We sell decorative clocks to furniture and gift shops, and our range lacks a large statement piece for living rooms and cafés.
Please design a battery wall clock with a gear-wheel theme: a pale ring dial round an openwork centre, with two dark hands.

1. Size: 450 to 550 mm across and at most 65 mm deep off the wall. Mass at most 2.2 kg with its cell, so that one person can hang it.
2. The wall must show through the centre, which should be at least 210 mm across. The works must stay hidden from anyone in front, or up to 45 degrees to the side.
3. The time must be readable from 5 m in ordinary room light. The dial needs a minute track.
4. The blades of the hands must clear each other, the face behind them and the front cover by at least 2 mm all the way round.
5. Power: one AA cell (IEC R6, up to 14.5 mm thick, 49.2 to 50.5 mm long), lasting a year and changed without tools.
6. Timekeeping: within one minute a month.
7. A clear front cover must keep fingers off the hands and stay unscratched by weekly dusting. It must stay seated and whole in shipping, from -20 to +40 °C.
8. It hangs on one 4 mm wall screw with an 8 mm head, and must carry four times its own weight. People hang clocks by feel, so it should not slide straight off if the hanger misses the screw.
9. Volume: 20,000 a year. This is a middle-priced product: cost matters, but it must not look cheap.
10. We are a clock and giftware maker with woodworking, sheet-metal presswork, turning, routing, plastics moulding, die-cutting, spray and powder coating, and hand assembly. Our regular suppliers cover glass, acrylic, castings, clock parts, fasteners, textiles and packaging.

The designer's answer:

Heights are measured from the wall; radii from the clock's centre.

**What the brief fixes**

1. **Size and load.** I take 500 mm, the middle of the range. The finished clock weighs 1.94 kg, or 19 N, so the hanger's load case is 4 × 19 = 76 N, rounded up to 80 N. The other load is a thumb pushing the cell home, taken as 50 N.

2. **Bought works.** A standard 56 × 56 × 16 mm high-torque quartz movement should meet the timekeeping need and takes one AA cell from behind. At about 0.2 mA, a 2,500 mAh cell lasts 2,500 / 0.2 = 12,500 hours, or 1.4 years.

**Gears with the wall behind them**

3. **The gears are a fixed relief.** Turning wheels would each need a pivot and a share of the motor's small torque, and the brief asks only for the theme. Fixed wheels can merge with a hub, links and a border, and so carry the movement.

4. **One moulding, not layers.** Cut sheets would need a layer for each main face height: links at 13.5 mm, wheels at 19, crank at 21.5, hub at 23 and border at 25.2. At 20,000 a year one ABS moulding replaces that stack and its gluing. It is cored from behind to walls of 2 to 2.5 mm.

5. **The hub hides the works.** It is 130 mm across; the movement's corners reach 38 mm from the centre. A 45-degree sight line through the nearest wheel window reaches the movement's back plane about 50 mm from the centre, so it misses the movement. Ribs with 0.3 mm of play a side stop the movement turning.

6. **The lattice is separate from the case.** It is 296 mm across its lugs and is sprayed by itself; the 488 mm case is moulded in colour and needs no paint. Four screws from behind join them.

**A light rim and a glass front**

7. **A hollow bezel.** A solid wood-fibre ring from 222 to 250 mm radius and only 50 mm deep would weigh π(250² − 222²) × 50 mm³ × 0.7 g/cm³ = 1.45 kg. With 0.82 kg of glass that already breaks the mass limit. A moulded ABS bezel with walls of about 2.5 mm does not, and its 59 mm depth hides the case.

8. **Glass, not acrylic.** Acrylic of the same 457 × 2 mm would save about 0.43 kg, but dusting scratches it. The mass limit has room for glass.

9. **The pane is clamped, not bonded.** From +20 to -20 °C the bezel closes on the glass by about 0.65 mm in radius, which a bond would have to take in shear. Instead the pane has 1.3 mm of room all round. A pane 0.5 mm over size in diameter takes 0.25 mm of that, so about 0.4 mm is left in the cold. Eight foam pads, squeezed from 3 to 2 mm, press it on the lip with an estimated 50 N against its weight of 8 N. The case's spacer wall ends 0.5 mm behind it as a stop.

**A dial that covers the hanger**

10. **A separate ring dial.** Engraving the case itself would leave the hanger's window in view. A ring of 0.6 mm PVC covers the window. It is cut on a steel-rule die, and a router engraves 60 ticks, the fives and quarters broader, 0.3 mm deep. This needs no ink, but takes an estimated 1.2 minutes a dial, or 400 hours a year.

11. **The keyhole.** It has a 10 mm entry and a 4.5 mm slot, so an 8 mm head catches 1.75 mm on each side. Its floor is 2.5 mm thick: bearing stress is 80 / (4 × 2.5) = 8 MPa, low for ABS. Box walls and two deep braces spread the load. The pocket opens forward under the dial, so the tool pulls straight.

12. **A second catch.** If the screw misses the keyhole and the skirt lands on it, a bead about 1 mm high inside the rim hooks behind the head. It is shallow enough to strip off the mould core.

**Two large hands on small shafts**

13. **Aluminium 3003-H14, 0.5 mm thick.** The minute hand weighs about 2.0 g with its centre of mass 45 mm out: 2.0 × 0.00981 × 45 = 0.9 N mm. Steel would give 2.5 N mm. I hold it under 1 N mm to spare the movement's friction coupling. A crease along each blade stiffens it.

14. **Two ways to grip.** The minute hand sits on two flats under a nut. The hour hand has no nut, so a collar drawn from its boss pushes on the hour tube with 0.08 mm of interference. A plain hole would seat on 0.5 mm at most; the collar gives 1.6 mm.

**Making 20,000 a year**

- Bezel: ABS, injection moulded from runners at the lip, trimmed, then sprayed. Its screw bosses stand off the skirt on 1.4 mm ribs to limit sink marks.
- Case: ABS, moulded in colour from runners at the dial seat's inner edge, which the lattice border hides after trimming.
- Lattice: ABS, moulded from a central sprue that is drilled out to 8.5 mm for the movement's bush; sprayed.
- Hands: blanked, creased and sprayed. The hour hand's collar is drawn before its windows are pierced, and its bore is kept free of paint.
- Pads: die-cut from self-adhesive foam.
- Bought: glass, movement with its washers and nuts, cell, and twelve 2.9 × 13 mm tapping screws.

**Putting it together**

1. Screw the lattice to the case from behind.
2. Glue the dial to its seat, with its notch on the pip at nine; this sets twelve in line with the keyhole.
3. Put the rubber washer on the bush, insert the movement from behind, and fit the flat washer and centre nut.
4. Push on the hour hand, then fit the minute hand and its nut, both pointing at twelve. Turn them through twelve hours.
5. Stick the pads on the flange. Lay the bezel face down, put in the clean glass and lower the case on to it.
6. Drive the eight case screws from behind, then fit the cell.

**Check against the brief**

| Need | Verdict |
|---|---|
| 450 to 550 mm across; 65 mm deep | Met: 500 and 59 mm |
| 2.2 kg | Met: 1.94 kg |
| Open centre of 210 mm | Met: 240 mm inside the border's flat ring |
| Works hidden to 45 degrees | Met: for the movement by the sight line in 5, and for its brass washer and nut by the hour hand's gear, whose windows start 15 mm from the centre. The washer has a radius of 8 mm and its back lies 5.5 mm behind the hand, so a 45-degree line clears it from 8 + 5.5 = 13.5 mm outward, and the rest allows for the rubber's squeeze. Windows from 9 mm, the radius of the minute hand's boss, would start 4.5 mm too far in and let washer and nut be glimpsed |
| Readable from 5 m; minute track | Track provided; reading to be tested |
| Blades clear by 2 mm | Not yet met. With the hands square: 2.5 mm between hands, 2.4 mm over the tallest axle end, 14 mm from minute hand to glass. A tilt of about 0.3 degrees would use up the smaller margins, and the hour tube's drawn play of 0.1 mm in an 8.4 mm bearing allows 0.1 / 8.4 rad = 0.7 degrees. Before release the movement needs a closer bearing, or longer shafts that set the hands further apart and off the face; tilt is also checked as the hands are turned in assembly |
| AA cell, a year, no tools | Open trough at the back; changing the thickest cells by hand to be tested, and so is life |
| One minute a month | To be tested on movement samples |
| Cover keeps fingers off, unscratched by dusting | Met: glass closes the whole opening |
| Cover safe in shipping | To be tested, cold and in drops |
| One 4 mm screw with an 8 mm head; four times its weight | The keyhole fits the screw and bearing stress is low; the whole hanger is to be tested at 80 N |
| Catches if the keyhole misses | To be tested; pulling over the bead should take about 30 N |
| 20,000 a year | Met by the choice of processes; router time as in 10 |
| Middle price | Not costed; tools, bought parts and labour must be priced before release |

**Weak spots still open**

- The engraved ticks keep the sheet's colour and show only by shadow. The minute hand also ends 31 mm short of the track. Reading from 5 m therefore rests on the hands' angles. If that proves too little, the ticks must be filled with a dark colour and the minute hand lengthened, with a heavier tail to keep its moment under 1 N mm.
- The hour hand's seat is shorter than its diameter; the tube's shoulder has to square it. Push-on force, estimated at 40 to 70 N, needs a trial.
- The movement's cell trough has two lips 14.0 mm apart. The thickest cells may need about 40 N to push in, and they lie just below the movement's back, where fingers get little hold. Both fitting and removing them by hand must be tried on the supplier's sample. Should fitting fail, the trough needs a wider mouth; should removal fail, it needs a pull ribbon, with room for it under the cell.

design.py (build123d, millimetres) builds the pieces and their assembly, and ends with product, the parts list, where each made piece names the folder of its shop programs. Its other words: bodies: what moves as one, the first standing still; joins: how the copies of a body hold; joints: a tree, each at 0 in the pose drawn; flexible: thin and springy; couples: gears, screws, belts and cables; order: each copy with the way it comes from, and how far; show: about six seconds of the product at work; stands: false if it is held, hung or bolted down; mounted: what a wall, door or bench holds; yearly: how many are made in a year; spec: the ratings, loads, sizes and flows of such a product.

FILE: design.py
"""Quartz wall clock with a fixed openwork of gears. In the case, bezel, lattice and dial z runs from the wall toward the viewer, and y points to twelve."""
from collections import namedtuple
from math import radians, tan

from build123d import *


# Mouldings
WALL, SKIRT, RIB, ROOT_FILLET = 2.5, 2, 1.4, 0.6
DRAFT, RIB_DRAFT, SHUT_OFF = 1, 0.5, 3

# Bezel and glass; heights are from the wall
OUTER_R, SHOULDER_R, OPENING_R = 250, 246.5, 222
SHOULDER_Z, DEPTH, LEDGE = 54, 59, 2
CROWN_R = (SHOULDER_R + OPENING_R) / 2
GLASS_R, GLASS_T, GLASS_Z, GLASS_ROOM, LEAD_IN = 228.5, 2, 47, 1.2, 1.5
LIP_Z, REBATE_Z, REBATE_R = GLASS_Z + GLASS_T, GLASS_Z - LEAD_IN, GLASS_R + GLASS_ROOM
CATCH = 1  # a bead inside the skirt, which hooks behind a wall screw that has missed the keyhole and strips off the core

# Case
SPACER_R, SEAT_R, SEAT_Z = 221, 135, 24
SPACER_Z = GLASS_Z - 0.5  # clear of the thickest pane
FLANGE_R, FLANGE_Z, RIB_H, RIB_ROOT, RIB_REACH, RIBS = 243.8, 45, 6, 1.8, 230, 8
SCREW_D, SCREW_L, BOSS_D, PILOT_D, CLEAR_D = 2.9, 13, 6.2, 2.4, 3.5  # pan-head screws for plastics
SCREW_R, LUG_R, LUG_W = 236, 142, 12
CASE_SCREWS = PolarLocations(SCREW_R, 8, 22.5).local_locations
LATTICE_SCREWS = PolarLocations(LUG_R, 4).local_locations
HANGER_Y, HANGER_W, KEY_D, KEY_W, KEY_DROP = 195, 22, 10, 4.5, 11  # keyhole for a 4 mm wall screw
BRACE_PITCH, BRACE_Z = 12, 8
PAD_R, PAD_W, PAD_L, PAD_T, PAD_CORNER = 225.7, 3, 25, 3, 0.5  # a foam pad beside each case screw presses the glass on the lip

# Dial
DIAL_R = SPACER_R - 0.5
DIAL_T, ENGRAVED = 0.6, 0.3
TRACK_IN, TRACK_OUT, TICK_CORNER = 205.5, 214.5, 0.7
TRACK_R, TICK_L = (TRACK_IN + TRACK_OUT) / 2, TRACK_OUT - TRACK_IN + ENGRAVED
TICKS = {60: 1.5, 12: 5, 4: 9}  # count: width
PIP_AT, PIP_D, PIP_H, NOTCH_D = (-DIAL_R, 0), 4, 1, 4.4  # a pip on the seat and a notch in the dial set twelve to the keyhole

# Gear lattice
BACK_Z, LINK_Z, WHEEL_Z, CRANK_Z, HUB_Z, BORDER_Z = 6.5, 13.5, 19, 21.5, 23, 25.2
RING_Z = BACK_Z + WALL
BORDER_R, RING_R = 134.5, 120
HUB_R, HUB_ROUND, HUB_LEDGE, BEAD_R, BEAD_W, STUD_R, STUD_D, STUDS = 65, 3.5, 1.3, 59.5, 2.4, 52, 6, 12
HEAD_D, AXLE_H = 10.5, 3
TAB_R, TAB_W, TAB_SCREW_R = 104, 22, 118
RACK_R, RACK_W, RACK_FLANK, RACK_TEETH, RACK_FROM, RACK_PITCH = 111, 7.5, 84, 7, 75, 8
GUSSET = [(124, -41), (107, -41), (107, -50.5), (100, -50.5), (100, -59), (68, -59), (68, -108), (100, -82)]
Teeth = namedtuple("Teeth", "count first root_r tip_r base land")
Spokes = namedtuple("Spokes", "count first inner_r outer_r width")
Holes = namedtuple("Holes", "count first spread circle_r width arc")
Wheel = namedtuple("Wheel", "at teeth spokes holes boss_r boss_h", defaults=(None, 0, 0))
WHEELS = (Wheel((-74, 47), Teeth(18, 1, 36.5, 43, 8.5, 5), Spokes(6, 30, 7.5, 12, 3), Holes(5, 110, 300, 26.5, 10, 24)),
          Wheel((67.5, 63), Teeth(16, 0, 53.5, 59, 11.5, 8), Spokes(8, 0, 7.5, 21.5, 4.5), Holes(3, -45, 270, 38.5, 19, 0)),
          Wheel((-55.5, -64), Teeth(12, 10, 35.5, 43, 9, 4), Spokes(8, 23, 15, 30, 5.5), boss_r=13.5, boss_h=3),
          Wheel((51.5, -57.5), Teeth(24, 7.5, 47, 53, 7.5, 3.5), Spokes(6, 6, 17.5, 37.5, 5.5), Holes(5, -2, 360, 11, 7, 0), 17, 2))
Link = namedtuple("Link", "path knee_r width face screws")  # screws: the slot angle of the dummy screw at a point of the path
CRANK = Link([(-56, 67), (-11.5, 105.5), (27.5, 74)], 14, 16, CRANK_Z, {0: 0, 1: -50, 2: 10})
LINK_KNEE, LINK_W = 10, 13
LEFT_LINK = Link([(-85.5, 15), (-103.5, -12.5), (-71, -37.5)], LINK_KNEE, LINK_W, LINK_Z, {1: 30})
RIGHT_LINK = Link([(72, 10), (98, -10.5), (85, -39)], LINK_KNEE, LINK_W, LINK_Z, {1: 25})
LINKS = CRANK, LEFT_LINK, RIGHT_LINK

# Hands
HAND_T, HAND_BOSS_R, HAND_CORNER, NECK_W, NEEDLE_W = 0.5, 9, 0.4, 2.4, 1.8
Pointer = namedtuple("Pointer", "flat_r stem spade_x spade_r spade_arc neck_x reach")  # stem: (x, width) pairs
HOUR_POINTER = Pointer(27, [(20, 7), (73, 3.5)], 79.5, 7.5, 119, 101, 113)
MINUTE_POINTER = Pointer(10, [(0, 5), (55, 7), (107.5, 3.5)], 113.5, 7, 111, 143, 174)
TAIL_L, TAIL_W, TAIL_ROOT = 42, 12, 7
COG_ROOT_R, COG_TIP_R, COG_TEETH, COG_TOOTH_W, COG_SPOKES = 22, 26, 30, 2.2, Spokes(6, 30, 15, 20, 2)  # windows from 15 mm out hide the movement's washer and nut to 45 degrees
FLANK_SLOPE, FLANK_W = 8, 30  # beyond its flat boss each hand is creased along the middle
HOUR_Z, MINUTE_Z = 28.5, 32.5
HAND_PLAY = 0.1  # in the minute hand's hole; the paint takes up half
COLLAR_BORE, COLLAR_D, COLLAR_L, COLLAR_MOUTH, COLLAR_ROOT = 5, 5.5, 1.5, 0.4, 0.2  # standard 5 mm push fit for the movement's hour seat
TIME = 10 * 60 + 29.2  # minutes

# Standard 56 mm quartz movement: bush M8 x 0.75, hour seat 0.2 inch, minute seat M4 x 0.5 with two flats
MOVEMENT_W, MOVEMENT_H, MOVEMENT_CORNER, POCKET_PLAY, POCKET_H = 56, 16, 4, 0.3, 7
BUSH_D, BUSH_L, BUSH_PITCH, BUSH_HOLE = 8, 6.5, 0.75, 8.5
HOUR_SEAT, MINUTE_SEAT, MINUTE_FLATS, MINUTE_PITCH, MINUTE_THREAD = 5.08, 4, 2.8, 0.5, 4.5
CUSHION_D, CUSHION_T, SQUEEZE = 24, 1.2, 0.2  # the rubber is drawn unsqueezed
WASHER_D, WASHER_T, NUT_AF, NUT_T = 16, 0.5, 11, 2  # the washer and thin panel nut that come with the movement
CAP_D, CAP_H = 7, 4.6
MOVEMENT_Z = HUB_Z - WALL - CUSHION_T + SQUEEZE
SHAFT_L = MINUTE_Z - MOVEMENT_Z
CELL_L, TROUGH_L, TROUGH_W, CELL_AT = 50.3, 52.6, 14.6, (0, -19, -8.5)  # for an IEC R6 (AA) cell
TROUGH_MOUTH, TROUGH_LIP = 14, 8  # short lips hold the cell at its middle, where the outer wall can spring aside
CONTACT_T, CONTACT_W, CONTACT_L, CONTACT_PRELOAD = 0.15, 6, 13, 0.65  # they press on R6 cells from 49.2 to 50.5 long
MODULE, MINUTE_PINION, IDLER_WHEEL, IDLER_PINION, HOUR_WHEEL = 0.4, 15, 45, 12, 48  # 3:1 and 4:1
GEAR_T, HOUR_MESH_Z, MINUTE_MESH_Z, JOURNAL_D, PIVOT_D, PIVOT_Z, RUNNING = 1.5, -3.5, -5.1, 5.8, 2, -11, 0.1
IDLER_RATIO, HOUR_RATIO = -MINUTE_PINION / IDLER_WHEEL, -IDLER_PINION / HOUR_WHEEL
IDLER_X = MODULE * (MINUTE_PINION + IDLER_WHEEL) / 2
SETTER_D, SETTER_H, SETTER_FLUTES, SETTER_AT = 14, 3, 24, (IDLER_X, IDLER_X)

ON_BASE = Align.CENTER, Align.CENTER, Align.MIN


def level(z, at=(0, 0)):
    return Plane((*at, z))


def rod(diameter, bottom, top):
    return Solid.make_cylinder(diameter / 2, top - bottom, level(bottom))


def sunk(sketch, top, bottom, taper):
    """The sketch as a solid that narrows from top to bottom."""
    return extrude(sketch, top - bottom, taper=taper, mode=Mode.PRIVATE).mirror(level(top / 2))


def between(spokes):
    """The windows between the spokes of a wheel."""
    with BuildSketch() as ring:
        Circle(spokes.outer_r)
        Circle(spokes.inner_r, mode=Mode.SUBTRACT)
        with PolarLocations(spokes.outer_r, spokes.count, spokes.first):
            Rectangle(2 * spokes.outer_r, spokes.width, mode=Mode.SUBTRACT)
    return ring.sketch


def dome(diameter, height, slot=0):
    with BuildPart() as head:
        with BuildSketch(Plane.XZ):
            with BuildLine():
                arc = TangentArc((0, height), (diameter / 2, 0), tangent=(1, 0))
                Polyline(arc @ 1, (0, 0), arc @ 0)
            make_face()
        revolve()
        if slot:
            Box(2 * diameter, slot, diameter, mode=Mode.SUBTRACT)
    return head.part


def make_bezel():
    with BuildSketch(Plane.XZ) as section:
        with BuildLine():
            crown = ThreePointArc((SHOULDER_R - LEDGE, SHOULDER_Z), (CROWN_R, DEPTH), (OPENING_R + LEDGE, SHOULDER_Z))
            vault = ThreePointArc((OPENING_R + WALL, LIP_Z), (CROWN_R, DEPTH - WALL), (SHOULDER_R - WALL + 0.2, LIP_Z))
            Polyline(crown @ 1, (OPENING_R + 0.2, SHOULDER_Z), (OPENING_R, LIP_Z), vault @ 0)
            Polyline(vault @ 1, (OUTER_R - WALL - 0.1, 2 * CATCH), (OUTER_R - WALL - CATCH, CATCH), (OUTER_R - WALL - CATCH / 2, 0),
                     (OUTER_R, 0), (SHOULDER_R, SHOULDER_Z), crown @ 0)
        make_face()
        ledges = section.vertices().group_by(Axis.Y)[-1].sort_by(Axis.X)
        fillet([ledges.first, ledges.last], ROOT_FILLET)
        # The ring that the glass stands in, with its lead-in
        Polygon((REBATE_R, DEPTH - WALL), (REBATE_R + 0.1, GLASS_Z), (REBATE_R + 0.6, REBATE_Z), (REBATE_R + RIB - 0.1, REBATE_Z),
                (REBATE_R + RIB, DEPTH - WALL), align=None)
    # Screw bosses, and ribs that tie them to that ring and to the skirt
    with BuildSketch() as bosses, Locations(CASE_SCREWS):
        Circle(BOSS_D / 2)
    with BuildSketch() as ribs, Locations(CASE_SCREWS), Locations((REBATE_R + RIB / 2 - SCREW_R, 0)):
        Rectangle(OUTER_R - GLASS_R, RIB, align=(Align.MIN, Align.CENTER))
    with BuildPart() as bezel:
        add([sunk(bosses.sketch, DEPTH, FLANGE_Z, RIB_DRAFT), sunk(ribs.sketch, DEPTH, REBATE_Z, RIB_DRAFT)])
        with Locations((0, 0, crown.arc_center.Y)):
            Torus(CROWN_R, crown.radius - WALL / 2, mode=Mode.INTERSECT)
        revolve(section.sketch)
        with BuildSketch(level(FLANGE_Z)), Locations(CASE_SCREWS):
            Circle(PILOT_D / 2)
        extrude(amount=DEPTH - WALL - FLANGE_Z, taper=RIB_DRAFT, mode=Mode.SUBTRACT)
    return bezel.part


def keyhole_pocket():
    """Room for the wall screw's head, open to the front under the dial, with the keyhole in its floor."""
    with BuildSketch() as mouth, Locations((0, HANGER_Y)):
        SlotCenterToCenter(KEY_DROP, HANGER_W - 2 * WALL, rotation=90)
    with BuildPart() as pocket:
        add(sunk(mouth.sketch, SEAT_Z, WALL, 2 * DRAFT))
        with BuildSketch(level(0, (0, HANGER_Y))):
            SlotCenterToCenter(KEY_DROP, KEY_W, rotation=90)
            with Locations((0, -KEY_DROP / 2)):
                Circle(KEY_D / 2)
        extrude(amount=WALL)
    return pocket.part


def make_case():
    under, within = SEAT_Z - WALL, SEAT_Z - WALL / 2
    # Ribs that reach round to the flange, bosses for the lattice, and the hanger with two deeper braces
    with BuildSketch() as ribs, PolarLocations(LUG_R, RIBS):
        Rectangle(RIB_REACH - LUG_R, RIB_ROOT, align=(Align.MIN, Align.CENTER))
    with BuildSketch() as bosses, Locations(LATTICE_SCREWS):
        Circle(BOSS_D / 2)
    with BuildSketch() as hanger, Locations((0, HANGER_Y)):
        SlotCenterToCenter(KEY_DROP, HANGER_W, rotation=90)
    with BuildSketch() as braces, Locations((0, HANGER_Y)), GridLocations(BRACE_PITCH, 0, 2, 1):
        Rectangle(RIB_ROOT, 2 * (RIB_REACH - HANGER_Y))
    with BuildPart() as case:
        # Dial seat, spacer wall that ends just short of the glass, and screw flange
        with BuildSketch(Plane.XZ) as section:
            Polygon((SEAT_R, under), (SPACER_R + WALL, under), (OPENING_R + WALL, FLANGE_Z - WALL), (FLANGE_R, FLANGE_Z - WALL),
                    (FLANGE_R, FLANGE_Z), (OPENING_R + SKIRT, FLANGE_Z), (OPENING_R + RIB, SPACER_Z), (OPENING_R, SPACER_Z),
                    (SPACER_R, SEAT_Z), (SEAT_R, SEAT_Z), align=None)
            fillet([v for v in section.vertices() if OPENING_R < v.X < GLASS_R and v.Y < FLANGE_Z], WALL / 2)
        revolve()
        webs = [sunk(web.sketch, FLANGE_Z - WALL, edge, RIB_DRAFT) - rod(2 * OPENING_R, within, SPACER_Z) for web, edge in ((ribs, under - RIB_H), (braces, BRACE_Z))]
        add([*webs, sunk(bosses.sketch, within, RING_Z, RIB_DRAFT), sunk(hanger.sketch, within, 0, 2 * DRAFT)])
        fillet([edge for edge in case.edges(Select.NEW) if edge.center().Z > under - 0.01], ROOT_FILLET)
        add(keyhole_pocket(), mode=Mode.SUBTRACT)
        with BuildSketch(level(SEAT_Z, PIP_AT)):
            Circle(PIP_D / 2)
        extrude(amount=PIP_H, taper=SHUT_OFF)
        with BuildSketch(level(RING_Z)), Locations(LATTICE_SCREWS):
            Circle(PILOT_D / 2)
        extrude(amount=under - RING_Z, taper=RIB_DRAFT, mode=Mode.SUBTRACT)
        with Locations((0, 0, FLANGE_Z)), Locations(CASE_SCREWS):
            Hole(CLEAR_D / 2, WALL)
    return case.part


def make_dial():
    with BuildPart() as dial:
        with BuildSketch():
            Circle(DIAL_R)
            Circle(SEAT_R, mode=Mode.SUBTRACT)
            with Locations(PIP_AT):
                Circle(NOTCH_D / 2, mode=Mode.SUBTRACT)
        extrude(amount=DIAL_T)
        # Minute track: two V-grooves as rails, with the ticks between them
        with BuildSketch(Plane.XZ), Locations((TRACK_IN, DIAL_T), (TRACK_OUT, DIAL_T)):
            Polygon((-ENGRAVED, 0), (0, -ENGRAVED), (ENGRAVED, 0), align=None)
        revolve(mode=Mode.SUBTRACT)
        with BuildSketch(level(DIAL_T)):
            for count, width in TICKS.items():
                with PolarLocations(TRACK_R, count):
                    RectangleRounded(TICK_L, width, TICK_CORNER)
        extrude(amount=-ENGRAVED, mode=Mode.SUBTRACT)
    return dial.part


def make_glass_pad():
    """Self-adhesive EVA foam, drawn unsqueezed; the glass presses it down by a third."""
    with BuildPart() as pad:
        with BuildSketch():
            RectangleRounded(PAD_W, PAD_L, PAD_CORNER)
        extrude(amount=PAD_T)
    return pad.part


def hub(inset=0, drop=0):
    with BuildPart() as drum:
        with BuildSketch(level(BACK_Z)):
            Circle(HUB_R - inset)
        extrude(amount=HUB_Z - BACK_Z - drop, taper=DRAFT)
    return drum.part


def spine(link):
    """A link's centre line, rounded at the knee."""
    with BuildLine(mode=Mode.PRIVATE) as centre:
        FilletPolyline(*link.path, radius=link.knee_r)
    return centre.wire()


def link_bar(link, inset=0, drop=0):
    with BuildPart() as bar:
        with BuildSketch(level(BACK_Z)):
            SlotArc(spine(link), link.width - 2 * inset)
        extrude(amount=link.face - BACK_Z - drop, taper=DRAFT)
    return bar.part


def wheel_disc(wheel, inset, drop):
    teeth = wheel.teeth
    foot, tip = teeth.root_r - inset - 1, teeth.tip_r - 1.5 * inset
    base, land = teeth.base / 2 - inset, max(teeth.land / 2 - inset, 0.8)
    with BuildPart() as disc:
        with BuildSketch(level(BACK_Z, wheel.at)):
            Circle(teeth.root_r - inset)
        with BuildSketch(level(BACK_Z, wheel.at)), PolarLocations(0, teeth.count, teeth.first):
            Polygon((foot, -base), (tip, -land), (tip, land), (foot, base), align=None)
        extrude(amount=WHEEL_Z - BACK_Z - drop, taper=DRAFT)
        if wheel.boss_r:
            with BuildSketch(level(WHEEL_Z - drop, wheel.at)):
                Circle(wheel.boss_r - inset)
            extrude(amount=wheel.boss_h, taper=DRAFT)
    return disc.part


def relief(inset=0, drop=0):
    """Hub, wheels and links as one solid; with its sides inset and its faces dropped, the hollow behind them."""
    with BuildPart() as body:
        add(hub(inset, drop))
        fillet(body.edges().sort_by(Axis.Z).last, HUB_ROUND - inset)
        add([*(wheel_disc(wheel, inset, drop) for wheel in WHEELS), *(link_bar(link, inset, drop) for link in LINKS)])
        with BuildSketch(level(BACK_Z)):
            Circle(BORDER_R - SKIRT / 2 - inset)
        extrude(amount=BORDER_Z, taper=DRAFT, mode=Mode.INTERSECT)
    return body.part


def window_outlines():
    with BuildSketch() as outlines:
        for wheel in WHEELS:
            with Locations(wheel.at):
                add(between(wheel.spokes))
                if holes := wheel.holes:
                    with PolarLocations(0 if holes.arc else holes.circle_r, holes.count, holes.first, holes.spread):
                        if holes.arc:
                            SlotArc(Edge.make_circle(holes.circle_r, start_angle=-holes.arc / 2, end_angle=holes.arc / 2), holes.width)
                        else:
                            Circle(holes.width / 2)
    return outlines.sketch


def wheel_windows():
    """All openings in the wheels, down to the face of the lower links."""
    with BuildPart() as windows:
        add(sunk(window_outlines(), CRANK_Z, LINK_Z, SHUT_OFF))
        add([hub(-HUB_LEDGE), link_bar(CRANK)], mode=Mode.SUBTRACT)
        Cylinder(BORDER_R - 2 * SKIRT, BORDER_Z, align=ON_BASE, mode=Mode.INTERSECT)
    return windows.part


def ornaments():
    """The hub's bead, the wheels' axle ends and the dummy screws."""
    with BuildPart() as details:
        with Locations((0, 0, HUB_Z)):
            Torus(BEAD_R, BEAD_W / 2)
            with PolarLocations(STUD_R, STUDS, rotate=False):
                add(dome(STUD_D, STUD_D / 5, slot=STUD_D / 5))
        with Locations([(*wheel.at, WHEEL_Z + wheel.boss_h) for wheel in WHEELS]):
            add(dome(HEAD_D, AXLE_H))
        pins = [Location(spine(link).closest_points(link.path[k])[0] + (0, 0, link.face), angle) for link in LINKS for k, angle in link.screws.items()]
        with Locations(pins, (-TAB_SCREW_R, 0, RING_Z), (TAB_SCREW_R, 0, RING_Z)):
            add(dome(HEAD_D, HEAD_D / 5, slot=HEAD_D / 5))
    return details.part


def make_lattice():
    # Ribs that keep the movement from turning
    with BuildSketch() as pocket, PolarLocations(MOVEMENT_W / 2 + POCKET_PLAY + RIB / 2, 4):
        Rectangle(RIB, MOVEMENT_W - 2 * MOVEMENT_CORNER)
    # Where the lower links reach into windows, their ends hang from the windows' edges
    with BuildSketch() as link_ends:
        with Locations(LEFT_LINK.path[0], LEFT_LINK.path[-1], RIGHT_LINK.path[-1]):
            ends = Circle(LINK_W / 2)
        add(window_outlines(), mode=Mode.INTERSECT)
        offset(amount=SKIRT)
        add(ends, mode=Mode.INTERSECT)
    with BuildPart() as lattice:
        # Border: a flat ring, and the wall that lines the dial's opening
        with BuildSketch(Plane.XZ):
            Polygon((RING_R, BACK_Z), (BORDER_R + 0.3, BACK_Z), (BORDER_R, BORDER_Z), (BORDER_R - SKIRT, BORDER_Z),
                    (BORDER_R - SKIRT - 0.4, RING_Z), (RING_R, RING_Z), align=None)
        revolve()
        # On the ring: two stepped gussets, two tabs and a row of inner teeth
        with BuildSketch(level(BACK_Z)):
            Polygon(*GUSSET, align=None)
            mirror(about=Plane.YZ)
            with PolarLocations(RING_R + 1, 2):
                Rectangle(RING_R + 1 - TAB_R, TAB_W, align=(Align.MAX, Align.CENTER))
            with PolarLocations(RING_R + 1, RACK_TEETH, RACK_FROM, RACK_TEETH * RACK_PITCH):
                Trapezoid(RACK_W, RING_R + 1 - RACK_R, RACK_FLANK, rotation=90, align=(Align.CENTER, Align.MIN))
            with Locations(LATTICE_SCREWS):  # screw lugs
                SlotCenterPoint((BORDER_R - LUG_R, 0), (0, 0), LUG_W)
                Circle(CLEAR_D / 2, mode=Mode.SUBTRACT)
        extrude(amount=WALL)
        add(relief())
        add(relief(SKIRT, WALL), mode=Mode.SUBTRACT)  # cored from behind
        add([ornaments(), sunk(link_ends.sketch, WHEEL_Z - WALL, LINK_Z - WALL, DRAFT), sunk(pocket.sketch, HUB_Z - WALL, HUB_Z - WALL - POCKET_H, DRAFT)])
        add(wheel_windows(), mode=Mode.SUBTRACT)
        with Locations([(*wheel.at, WHEEL_Z + wheel.boss_h - WALL) for wheel in WHEELS]):
            add(dome(HEAD_D - SKIRT, AXLE_H), mode=Mode.SUBTRACT)  # hollows behind the axle ends
        Hole(BUSH_HOLE / 2, BORDER_Z)
    return lattice.part


def spade(pointer):
    """A hand's outline along x: stem, spade and needle."""
    with BuildSketch() as outline:
        Polygon((pointer.stem[0][0], 0), (pointer.spade_x, 0), *((x, width / 2) for x, width in reversed(pointer.stem)), align=None)
        with BuildLine():
            cheek = CenterArc((pointer.spade_x, 0), pointer.spade_r, 180, -pointer.spade_arc)
            flank = TangentArc(cheek @ 1, (pointer.neck_x, NECK_W / 2), tangent=cheek % 1)
            tip = CenterArc((pointer.reach - NEEDLE_W / 2, 0), NEEDLE_W / 2, 90, -90)
            Line(flank @ 1, tip @ 0)
            Line(tip @ 1, cheek @ 0)
        make_face()
        mirror(about=Plane.XZ)
    return outline.sketch


def corners(outline):
    """The vertices at which an outline turns sharply."""
    loops = [wire.order_edges() for wire in outline.wires()]
    sharp = [a @ 1 for edges in loops for a, b in zip(edges, [*edges[1:], edges[0]]) if (a % 1).get_angle(b % 0) > 20]
    return [vertex for vertex in outline.vertices() if vertex.center() in sharp]


def two_flats(diameter, across):
    with BuildSketch() as seat:
        Circle(diameter / 2)
        Rectangle(2 * diameter, across, mode=Mode.INTERSECT)
    return seat.sketch

def roof(pointer, z=0):
    """What lies behind a hand's face at z: a ridge along x, and a flat boss that runs out into its flanks."""
    fall = FLANK_W * tan(radians(FLANK_SLOPE))
    with BuildPart() as form:
        with BuildSketch(Plane.YZ):
            Polygon((-FLANK_W, z - fall), (FLANK_W, z - fall), (0, z), align=None)
        extrude(amount=pointer.reach + FLANK_W, both=True)
        with Locations((0, 0, z - fall)):
            Cone(pointer.flat_r + FLANK_W, pointer.flat_r, fall, align=ON_BASE)
    return form.part

def creased(outline, pointer):
    with BuildPart() as blade:
        extrude(outline, FLANK_W, both=True)
        add(roof(pointer, HAND_T), mode=Mode.INTERSECT)
        add(roof(pointer), mode=Mode.SUBTRACT)
    return blade.part


def hour_outline():
    pitch = 360 / COG_TEETH
    with BuildSketch() as outline:
        # The boss is a small spoked gear; the stem takes the place of two teeth
        Circle(COG_ROOT_R)
        with PolarLocations(COG_ROOT_R, COG_TEETH - 2, 1.5 * pitch, 360 - 2 * pitch):
            Rectangle(2 * (COG_TIP_R - COG_ROOT_R), COG_TOOTH_W)
        add(spade(HOUR_POINTER))
        add(between(COG_SPOKES), mode=Mode.SUBTRACT)
        fillet(corners(outline), HAND_CORNER)
    return outline.sketch


def make_hour_hand():
    with BuildPart() as hand:
        add(creased(hour_outline(), HOUR_POINTER))
        # A collar, drawn from the boss and ironed to size, grips the hour tube all round and seats on its shoulder
        add(rod(COLLAR_D, -COLLAR_L, 0))
        fillet(hand.edges(Select.LAST).filter_by(GeomType.CIRCLE).sort_by(Axis.Z).last, COLLAR_ROOT)
        Hole(COLLAR_BORE / 2)
        fillet(hand.edges(Select.LAST).sort_by(Axis.Z).last, COLLAR_MOUTH)
    return hand.part


def minute_outline():
    with BuildSketch() as outline:
        Circle(HAND_BOSS_R)
        Polygon((0, TAIL_ROOT / 2), (-TAIL_L, TAIL_W / 2), (-TAIL_L, -TAIL_W / 2), (0, -TAIL_ROOT / 2), align=None)
        add(spade(MINUTE_POINTER))
        fillet(corners(outline), HAND_CORNER)
        add(two_flats(MINUTE_SEAT + HAND_PLAY, MINUTE_FLATS + HAND_PLAY), mode=Mode.SUBTRACT)
    return outline.sketch


def make_minute_hand():
    return creased(minute_outline(), MINUTE_POINTER)


def make_glass():
    with BuildPart() as glass:
        Cylinder(GLASS_R, GLASS_T, align=ON_BASE)
    return glass.part


def make_movement():
    # Of the bought works only the gears that tie the hands and the setting wheel together are drawn
    with BuildPart() as shell:
        with BuildSketch():
            RectangleRounded(MOVEMENT_W, MOVEMENT_W, MOVEMENT_CORNER)
        extrude(amount=-MOVEMENT_H)
        Cylinder(BUSH_D / 2, BUSH_L, align=ON_BASE)
        with BuildSketch(level(MINUTE_MESH_Z - RUNNING)), Locations((0, 0), (IDLER_X, 0), SETTER_AT):
            Circle(MODULE * (HOUR_WHEEL / 2 + 2))
        extrude(amount=HOUR_MESH_Z - MINUTE_MESH_Z + GEAR_T + 2 * RUNNING, mode=Mode.SUBTRACT)
        add([rod(JOURNAL_D + RUNNING, HOUR_MESH_Z, BUSH_L), rod(MINUTE_SEAT + RUNNING, PIVOT_Z - RUNNING, 0)], mode=Mode.SUBTRACT)
        with Locations((IDLER_X, 0), SETTER_AT):
            add(rod(PIVOT_D + RUNNING, SETTER_H - MOVEMENT_H, MINUTE_MESH_Z), mode=Mode.SUBTRACT)
        with Locations((*SETTER_AT, -MOVEMENT_H)):
            Hole(SETTER_D / 2 + 2, SETTER_H)
        with Locations(CELL_AT):
            Cylinder(TROUGH_W / 2, TROUGH_L, rotation=(0, 90, 0), mode=Mode.SUBTRACT)
            Box(TROUGH_L, TROUGH_MOUTH, MOVEMENT_H, align=(Align.CENTER, Align.CENTER, Align.MAX), mode=Mode.SUBTRACT)
            with PolarLocations(TROUGH_LIP / 2, 2):
                Box((TROUGH_L - TROUGH_LIP) / 2, TROUGH_W, MOVEMENT_H, align=(Align.MIN, Align.CENTER, Align.MAX), mode=Mode.SUBTRACT)
    return shell.part


def clock_gear(teeth, z, first=0):
    with BuildPart() as gear:
        with BuildSketch(level(z)):
            Circle(MODULE * (teeth / 2 - 1.25))
            with PolarLocations(MODULE * (teeth - 1) / 2, teeth, first):
                Ellipse(1.5 * MODULE, 0.72 * MODULE)
        extrude(amount=GEAR_T)
    return gear.part


def make_hour_tube():
    seat = HOUR_Z - MOVEMENT_Z
    with BuildPart() as tube:
        add([clock_gear(HOUR_WHEEL, HOUR_MESH_Z, 180 / HOUR_WHEEL), rod(JOURNAL_D, HOUR_MESH_Z, seat - COLLAR_L), rod(HOUR_SEAT, 0, seat + HAND_T)])
        Hole(MINUTE_SEAT / 2 + RUNNING)
    return tube.part


def make_minute_shaft():
    with BuildPart() as shaft:
        add([clock_gear(MINUTE_PINION, MINUTE_MESH_Z), rod(MINUTE_SEAT, PIVOT_Z, SHAFT_L)])
        extrude(level(SHAFT_L) * two_flats(MINUTE_SEAT, MINUTE_FLATS), MINUTE_THREAD)
    return shaft.part


def make_idler():
    with BuildPart() as idler:
        add([clock_gear(IDLER_WHEEL, MINUTE_MESH_Z), clock_gear(IDLER_PINION, HOUR_MESH_Z), rod(PIVOT_D, PIVOT_Z, HOUR_MESH_Z)])
    return idler.part


def make_setting_wheel():
    with BuildPart() as wheel:
        add(rod(SETTER_D, -MOVEMENT_H, SETTER_H - MOVEMENT_H - RUNNING))
        with PolarLocations(SETTER_D / 2, SETTER_FLUTES):
            Hole(0.5, MOVEMENT_H)
        add([clock_gear(MINUTE_PINION, MINUTE_MESH_Z), rod(PIVOT_D, -MOVEMENT_H, MINUTE_MESH_Z)])
    return wheel.part


def make_cell_contact():
    """A bowed leaf on the trough's end wall, drawn unloaded."""
    wall, bow = TROUGH_L / 2, CELL_L / 2 - CONTACT_PRELOAD + CONTACT_T
    back = [(wall, CONTACT_L / 2), (wall, CONTACT_L / 3), (bow, 0), (wall, -CONTACT_L / 2)]
    with BuildPart() as leaf:
        with BuildSketch(Plane.XZ):
            Polygon(*back, *((x - CONTACT_T, z) for x, z in reversed(back)), align=None)
        extrude(amount=CONTACT_W / 2, both=True)
    return leaf.part


def make_cell():
    with BuildPart() as cell:
        Cylinder(14.3 / 2, CELL_L - 1.2, align=ON_BASE)
        chamfer(cell.edges().filter_by(GeomType.CIRCLE), 0.4)
        Cylinder(5.1 / 2, CELL_L, align=ON_BASE)
    return cell.part


def make_washer(diameter=WASHER_D, thickness=WASHER_T):
    with BuildPart() as washer:
        Cylinder(diameter / 2, thickness, align=ON_BASE)
        Hole(BUSH_D / 2 + RUNNING)
    return washer.part


def make_cushion_washer():
    return make_washer(CUSHION_D, CUSHION_T)


def make_centre_nut():
    with BuildPart() as nut:
        with BuildSketch():
            RegularPolygon(NUT_AF / 2, 6, major_radius=False)
        extrude(amount=NUT_T)
        Hole(BUSH_D / 2)
    return nut.part


def make_hand_nut():
    with BuildPart() as nut:
        Cylinder(CAP_D / 2, CAP_H, align=ON_BASE)
        Hole(MINUTE_SEAT / 2)
        with Locations((0, 0, CAP_H)):
            add(dome(CAP_D - 1, CAP_H / 3))
    return nut.part


def make_screw():
    with BuildPart() as screw:
        with BuildSketch(Plane.XZ):
            Polygon((0, -SCREW_L), (0.3, -SCREW_L), (SCREW_D / 2, 2.3 - SCREW_L), (SCREW_D / 2, 0), (2.75, 0), (2.75, 1.4), (1.8, 2.4), (0, 2.4), align=None)
        revolve()
        with BuildSketch(screw.faces().sort_by(Axis.Z).last), PolarLocations(0, 2, 0, 180):
            Rectangle(3, 0.7)
        extrude(amount=-1.3, mode=Mode.SUBTRACT)
    return screw.part


if __name__ == "__main__":
    hung = Location((0, 0, OUTER_R), (90, 0, 0))
    works = hung * Pos(0, 0, MOVEMENT_Z)
    hours, minutes = 90 - TIME / 2, 90 - TIME * 6
    screw, contact, pad = make_screw(), make_cell_contact(), make_glass_pad()
    assembly = Compound(children=[
        hung * make_case(),  # Case-1
        hung * make_bezel(),  # Bezel-1
        hung * make_lattice(),  # Gear lattice-1
        hung * Pos(0, 0, SEAT_Z) * make_dial(),  # Dial-1
        hung * Pos(0, 0, GLASS_Z) * make_glass(),  # Glass-1
        *[hung * place * Pos(PAD_R - SCREW_R, 0, FLANGE_Z) * pad for place in CASE_SCREWS],  # Glass pad
        hung * Location((0, 0, HOUR_Z), hours) * make_hour_hand(),  # Hour hand-1
        hung * Location((0, 0, MINUTE_Z), minutes) * make_minute_hand(),  # Minute hand-1
        hung * Pos(0, 0, MINUTE_Z + HAND_T) * make_hand_nut(),  # Hand nut-1
        works * make_movement(),  # Movement-1
        works * Rot(Z=minutes * IDLER_RATIO * HOUR_RATIO) * make_hour_tube(),  # Hour tube-1
        works * Rot(Z=minutes) * make_minute_shaft(),  # Minute shaft-1
        works * Location((IDLER_X, 0), minutes * IDLER_RATIO) * make_idler(),  # Idler-1
        works * Location(SETTER_AT, minutes) * make_setting_wheel(),  # Setting wheel-1
        *[works * Location(CELL_AT, turn) * contact for turn in (0, 180)],  # Cell contact
        works * Location(CELL_AT, (0, 90, 0)) * Pos(0, 0, -CELL_L / 2) * make_cell(),  # Cell-1
        works * make_cushion_washer(),  # Cushion washer-1
        hung * Pos(0, 0, HUB_Z) * make_washer(),  # Washer-1
        hung * Pos(0, 0, HUB_Z + WASHER_T) * make_centre_nut(),  # Centre nut-1
        *[hung * place * Location((0, 0, FLANGE_Z - WALL), (180, 0, 0)) * screw for place in CASE_SCREWS],  # Case screw
        *[hung * place * Location((0, 0, BACK_Z), (180, 0, 0)) * screw for place in LATTICE_SCREWS],  # Lattice screw
    ])

FRONT, BEHIND = [0, -1, 0], [0, 1, 0]
PADS = [f"Glass pad-{n + 1}" for n in range(len(CASE_SCREWS))]
UNIT = "high-torque quartz clock movement 56 x 56 x 16, 1.5 V"
COUPLING = {"holds_by": ["Minute shaft-1", "Movement-1"]}  # the movement's own friction coupling, which slips when the time is set
product = {
    "name": "Wall clock with openwork gears",
    "yearly": 20000,
    "pieces": {
        "Case": {"folder": "case", "material": "ABS", "finish": "#dcdcd8 plastic"},
        "Bezel": {"folder": "bezel", "material": "ABS", "finish": "#dedad8 paint"},
        "Gear lattice": {"folder": "lattice", "material": "ABS", "finish": "#efeef0 paint"},
        "Dial": {"folder": "dial", "material": "PVC", "finish": "#d2c4a6 plastic"},
        "Hour hand": {"folder": "hour_hand", "material": "aluminium 3003-H14", "finish": "black paint"},
        "Minute hand": {"folder": "minute_hand", "material": "aluminium 3003-H14", "finish": "black paint"},
        "Glass pad": {"folder": "glass_pad", "material": "foam", "finish": "white foam"},
        "Glass": {"bought": f"float glass disc {2 * GLASS_R:g} x {GLASS_T}, edge ground", "material": "glass", "finish": "clear"},
        "Movement": {"bought": UNIT, "material": "ABS", "finish": "black plastic", "grams": 26,  # shell, brass bush, circuit and motor as one piece
                     "threads": [{"male": True, "d": BUSH_D, "pitch": BUSH_PITCH, "from": [0, 0, 0], "to": [0, 0, BUSH_L]}]},
        "Hour tube": {"bought": UNIT, "material": "acetal (POM)", "finish": "black plastic"},
        "Minute shaft": {"bought": UNIT, "material": "brass C360", "finish": "brass",
                         "threads": [{"male": True, "d": MINUTE_SEAT, "pitch": MINUTE_PITCH, "from": [0, 0, SHAFT_L], "to": [0, 0, SHAFT_L + MINUTE_THREAD]}]},
        "Idler": {"bought": UNIT, "material": "acetal (POM)", "finish": "white plastic"},
        "Setting wheel": {"bought": UNIT, "material": "acetal (POM)", "finish": "black plastic"},
        "Cell contact": {"bought": UNIT, "material": "stainless spring steel 301", "finish": "nickel", "flexible": True},
        "Cell": {"bought": "CELL AA"},
        "Cushion washer": {"bought": "rubber washer 8.2 x 24 x 1.2", "material": "rubber", "finish": "black rubber"},
        "Washer": {"bought": "brass washer 8.2 x 16 x 0.5", "material": "brass C260", "finish": "brass"},
        "Centre nut": {"bought": "clock movement nut M8 x 0.75", "material": "brass C360", "finish": "brass",
                       "threads": [{"male": False, "d": BUSH_D, "pitch": BUSH_PITCH, "from": [0, 0, 0], "to": [0, 0, NUT_T]}]},
        "Hand nut": {"bought": "clock hand cap nut M4 x 0.5", "material": "brass C360", "finish": "black paint",
                     "threads": [{"male": False, "d": MINUTE_SEAT, "pitch": MINUTE_PITCH, "from": [0, 0, 0], "to": [0, 0, CAP_H]}]},
        "Case screw": {"bought": f"TAPPING {SCREW_D}x{SCREW_L}"},
        "Lattice screw": {"bought": f"TAPPING {SCREW_D}x{SCREW_L}"},
    },
    "bodies": {"frame": ["Case-1"], "minute": ["Minute shaft-1", "Minute hand-1", "Hand nut-1"],
               "hour": ["Hour tube-1", "Hour hand-1"], "idler": ["Idler-1"], "setter": ["Setting wheel-1"]},
    "joins": [["Dial-1", "Case-1", "glue"], *([pad, "Case-1", "glue"] for pad in PADS),
              ["Hour hand-1", "Hour tube-1", "press"],  # a finger can slip it round to set the hour hand
              ["Cell-1", "Movement-1", "snap"]],  # the contacts' pressure holds it as well as the trough's lips
    "joints": [{"name": name, "type": "hinge", "on": "frame", "moves": name, "at": [x, -MOVEMENT_Z, OUTER_R + y], "axis": BEHIND, **held}
               for name, (x, y), held in [("minute", (0, 0), COUPLING), ("hour", (0, 0), {}), ("idler", (IDLER_X, 0), {}), ("setter", SETTER_AT, {})]],
    "couples": [{"follows": "idler", "drive": "minute", "ratio": IDLER_RATIO, "between": ["Idler-1", "Minute shaft-1"]},
                {"follows": "hour", "drive": "idler", "ratio": HOUR_RATIO, "between": ["Hour tube-1", "Idler-1"]},
                {"follows": "setter", "drive": "idler", "ratio": 1 / IDLER_RATIO, "between": ["Setting wheel-1", "Idler-1"]}],
    "order": [
        {"put": ["Case-1"]},
        {"put": ["Gear lattice-1"], "from": BEHIND, "travel": 40},
        {"put": [f"Lattice screw-{n + 1}" for n in range(len(LATTICE_SCREWS))], "from": BEHIND, "travel": 20},
        {"put": ["Dial-1"], "from": FRONT, "travel": 40},
        {"group": "works", "steps": [
            {"put": ["Movement-1", "Hour tube-1", "Minute shaft-1", "Idler-1", "Setting wheel-1", "Cell contact-1", "Cell contact-2"]},
            {"put": ["Cushion washer-1"], "from": FRONT, "travel": 30}]},
        {"put": ["@works"], "from": BEHIND, "travel": 50},
        {"put": ["Washer-1"], "from": FRONT, "travel": 30},
        {"put": ["Centre nut-1"], "from": FRONT, "travel": 30},
        {"put": ["Hour hand-1"], "from": FRONT, "travel": 30},
        {"put": ["Minute hand-1"], "from": FRONT, "travel": 30},
        {"put": ["Hand nut-1"], "from": FRONT, "travel": 30},
        {"put": PADS, "from": FRONT, "travel": 10},
        {"group": "cover", "steps": [{"put": ["Bezel-1"]}, {"put": ["Glass-1"], "from": BEHIND, "travel": 70}]},
        {"put": ["@cover"], "from": FRONT, "travel": 70},  # the cover lies face down and the case is lowered into it
        {"put": [f"Case screw-{n + 1}" for n in range(len(CASE_SCREWS))], "from": BEHIND, "travel": 60},
        {"put": ["Cell-1"], "from": BEHIND, "travel": 30},
    ],
    "show": [{"move": {"minute": 1080}, "seconds": 6, "steady": True}],
    "stands": False,
    "mounted": ["Case-1"],  # it hangs by its keyhole on the owner's wall screw and lifts off
    "spec": {"size": [2 * OUTER_R, DEPTH, 2 * OUTER_R], "grams": 1940, "volts": 1.5,
             # The motor turns the minute shaft through the movement's own 1800:1 train
             "work": [{"drive": "minute", "by": "motor", "out": "hour", "travel": 30, "newtons": 0.5, "rated": 25}],
             # Four times the clock's weight, and a thumb that pushes the cell home
             "loads": [{"on": "Bezel-1", "newtons": 80, "way": [0, 0, -1]}, {"on": "Cell-1", "newtons": 50, "way": FRONT}]},
}
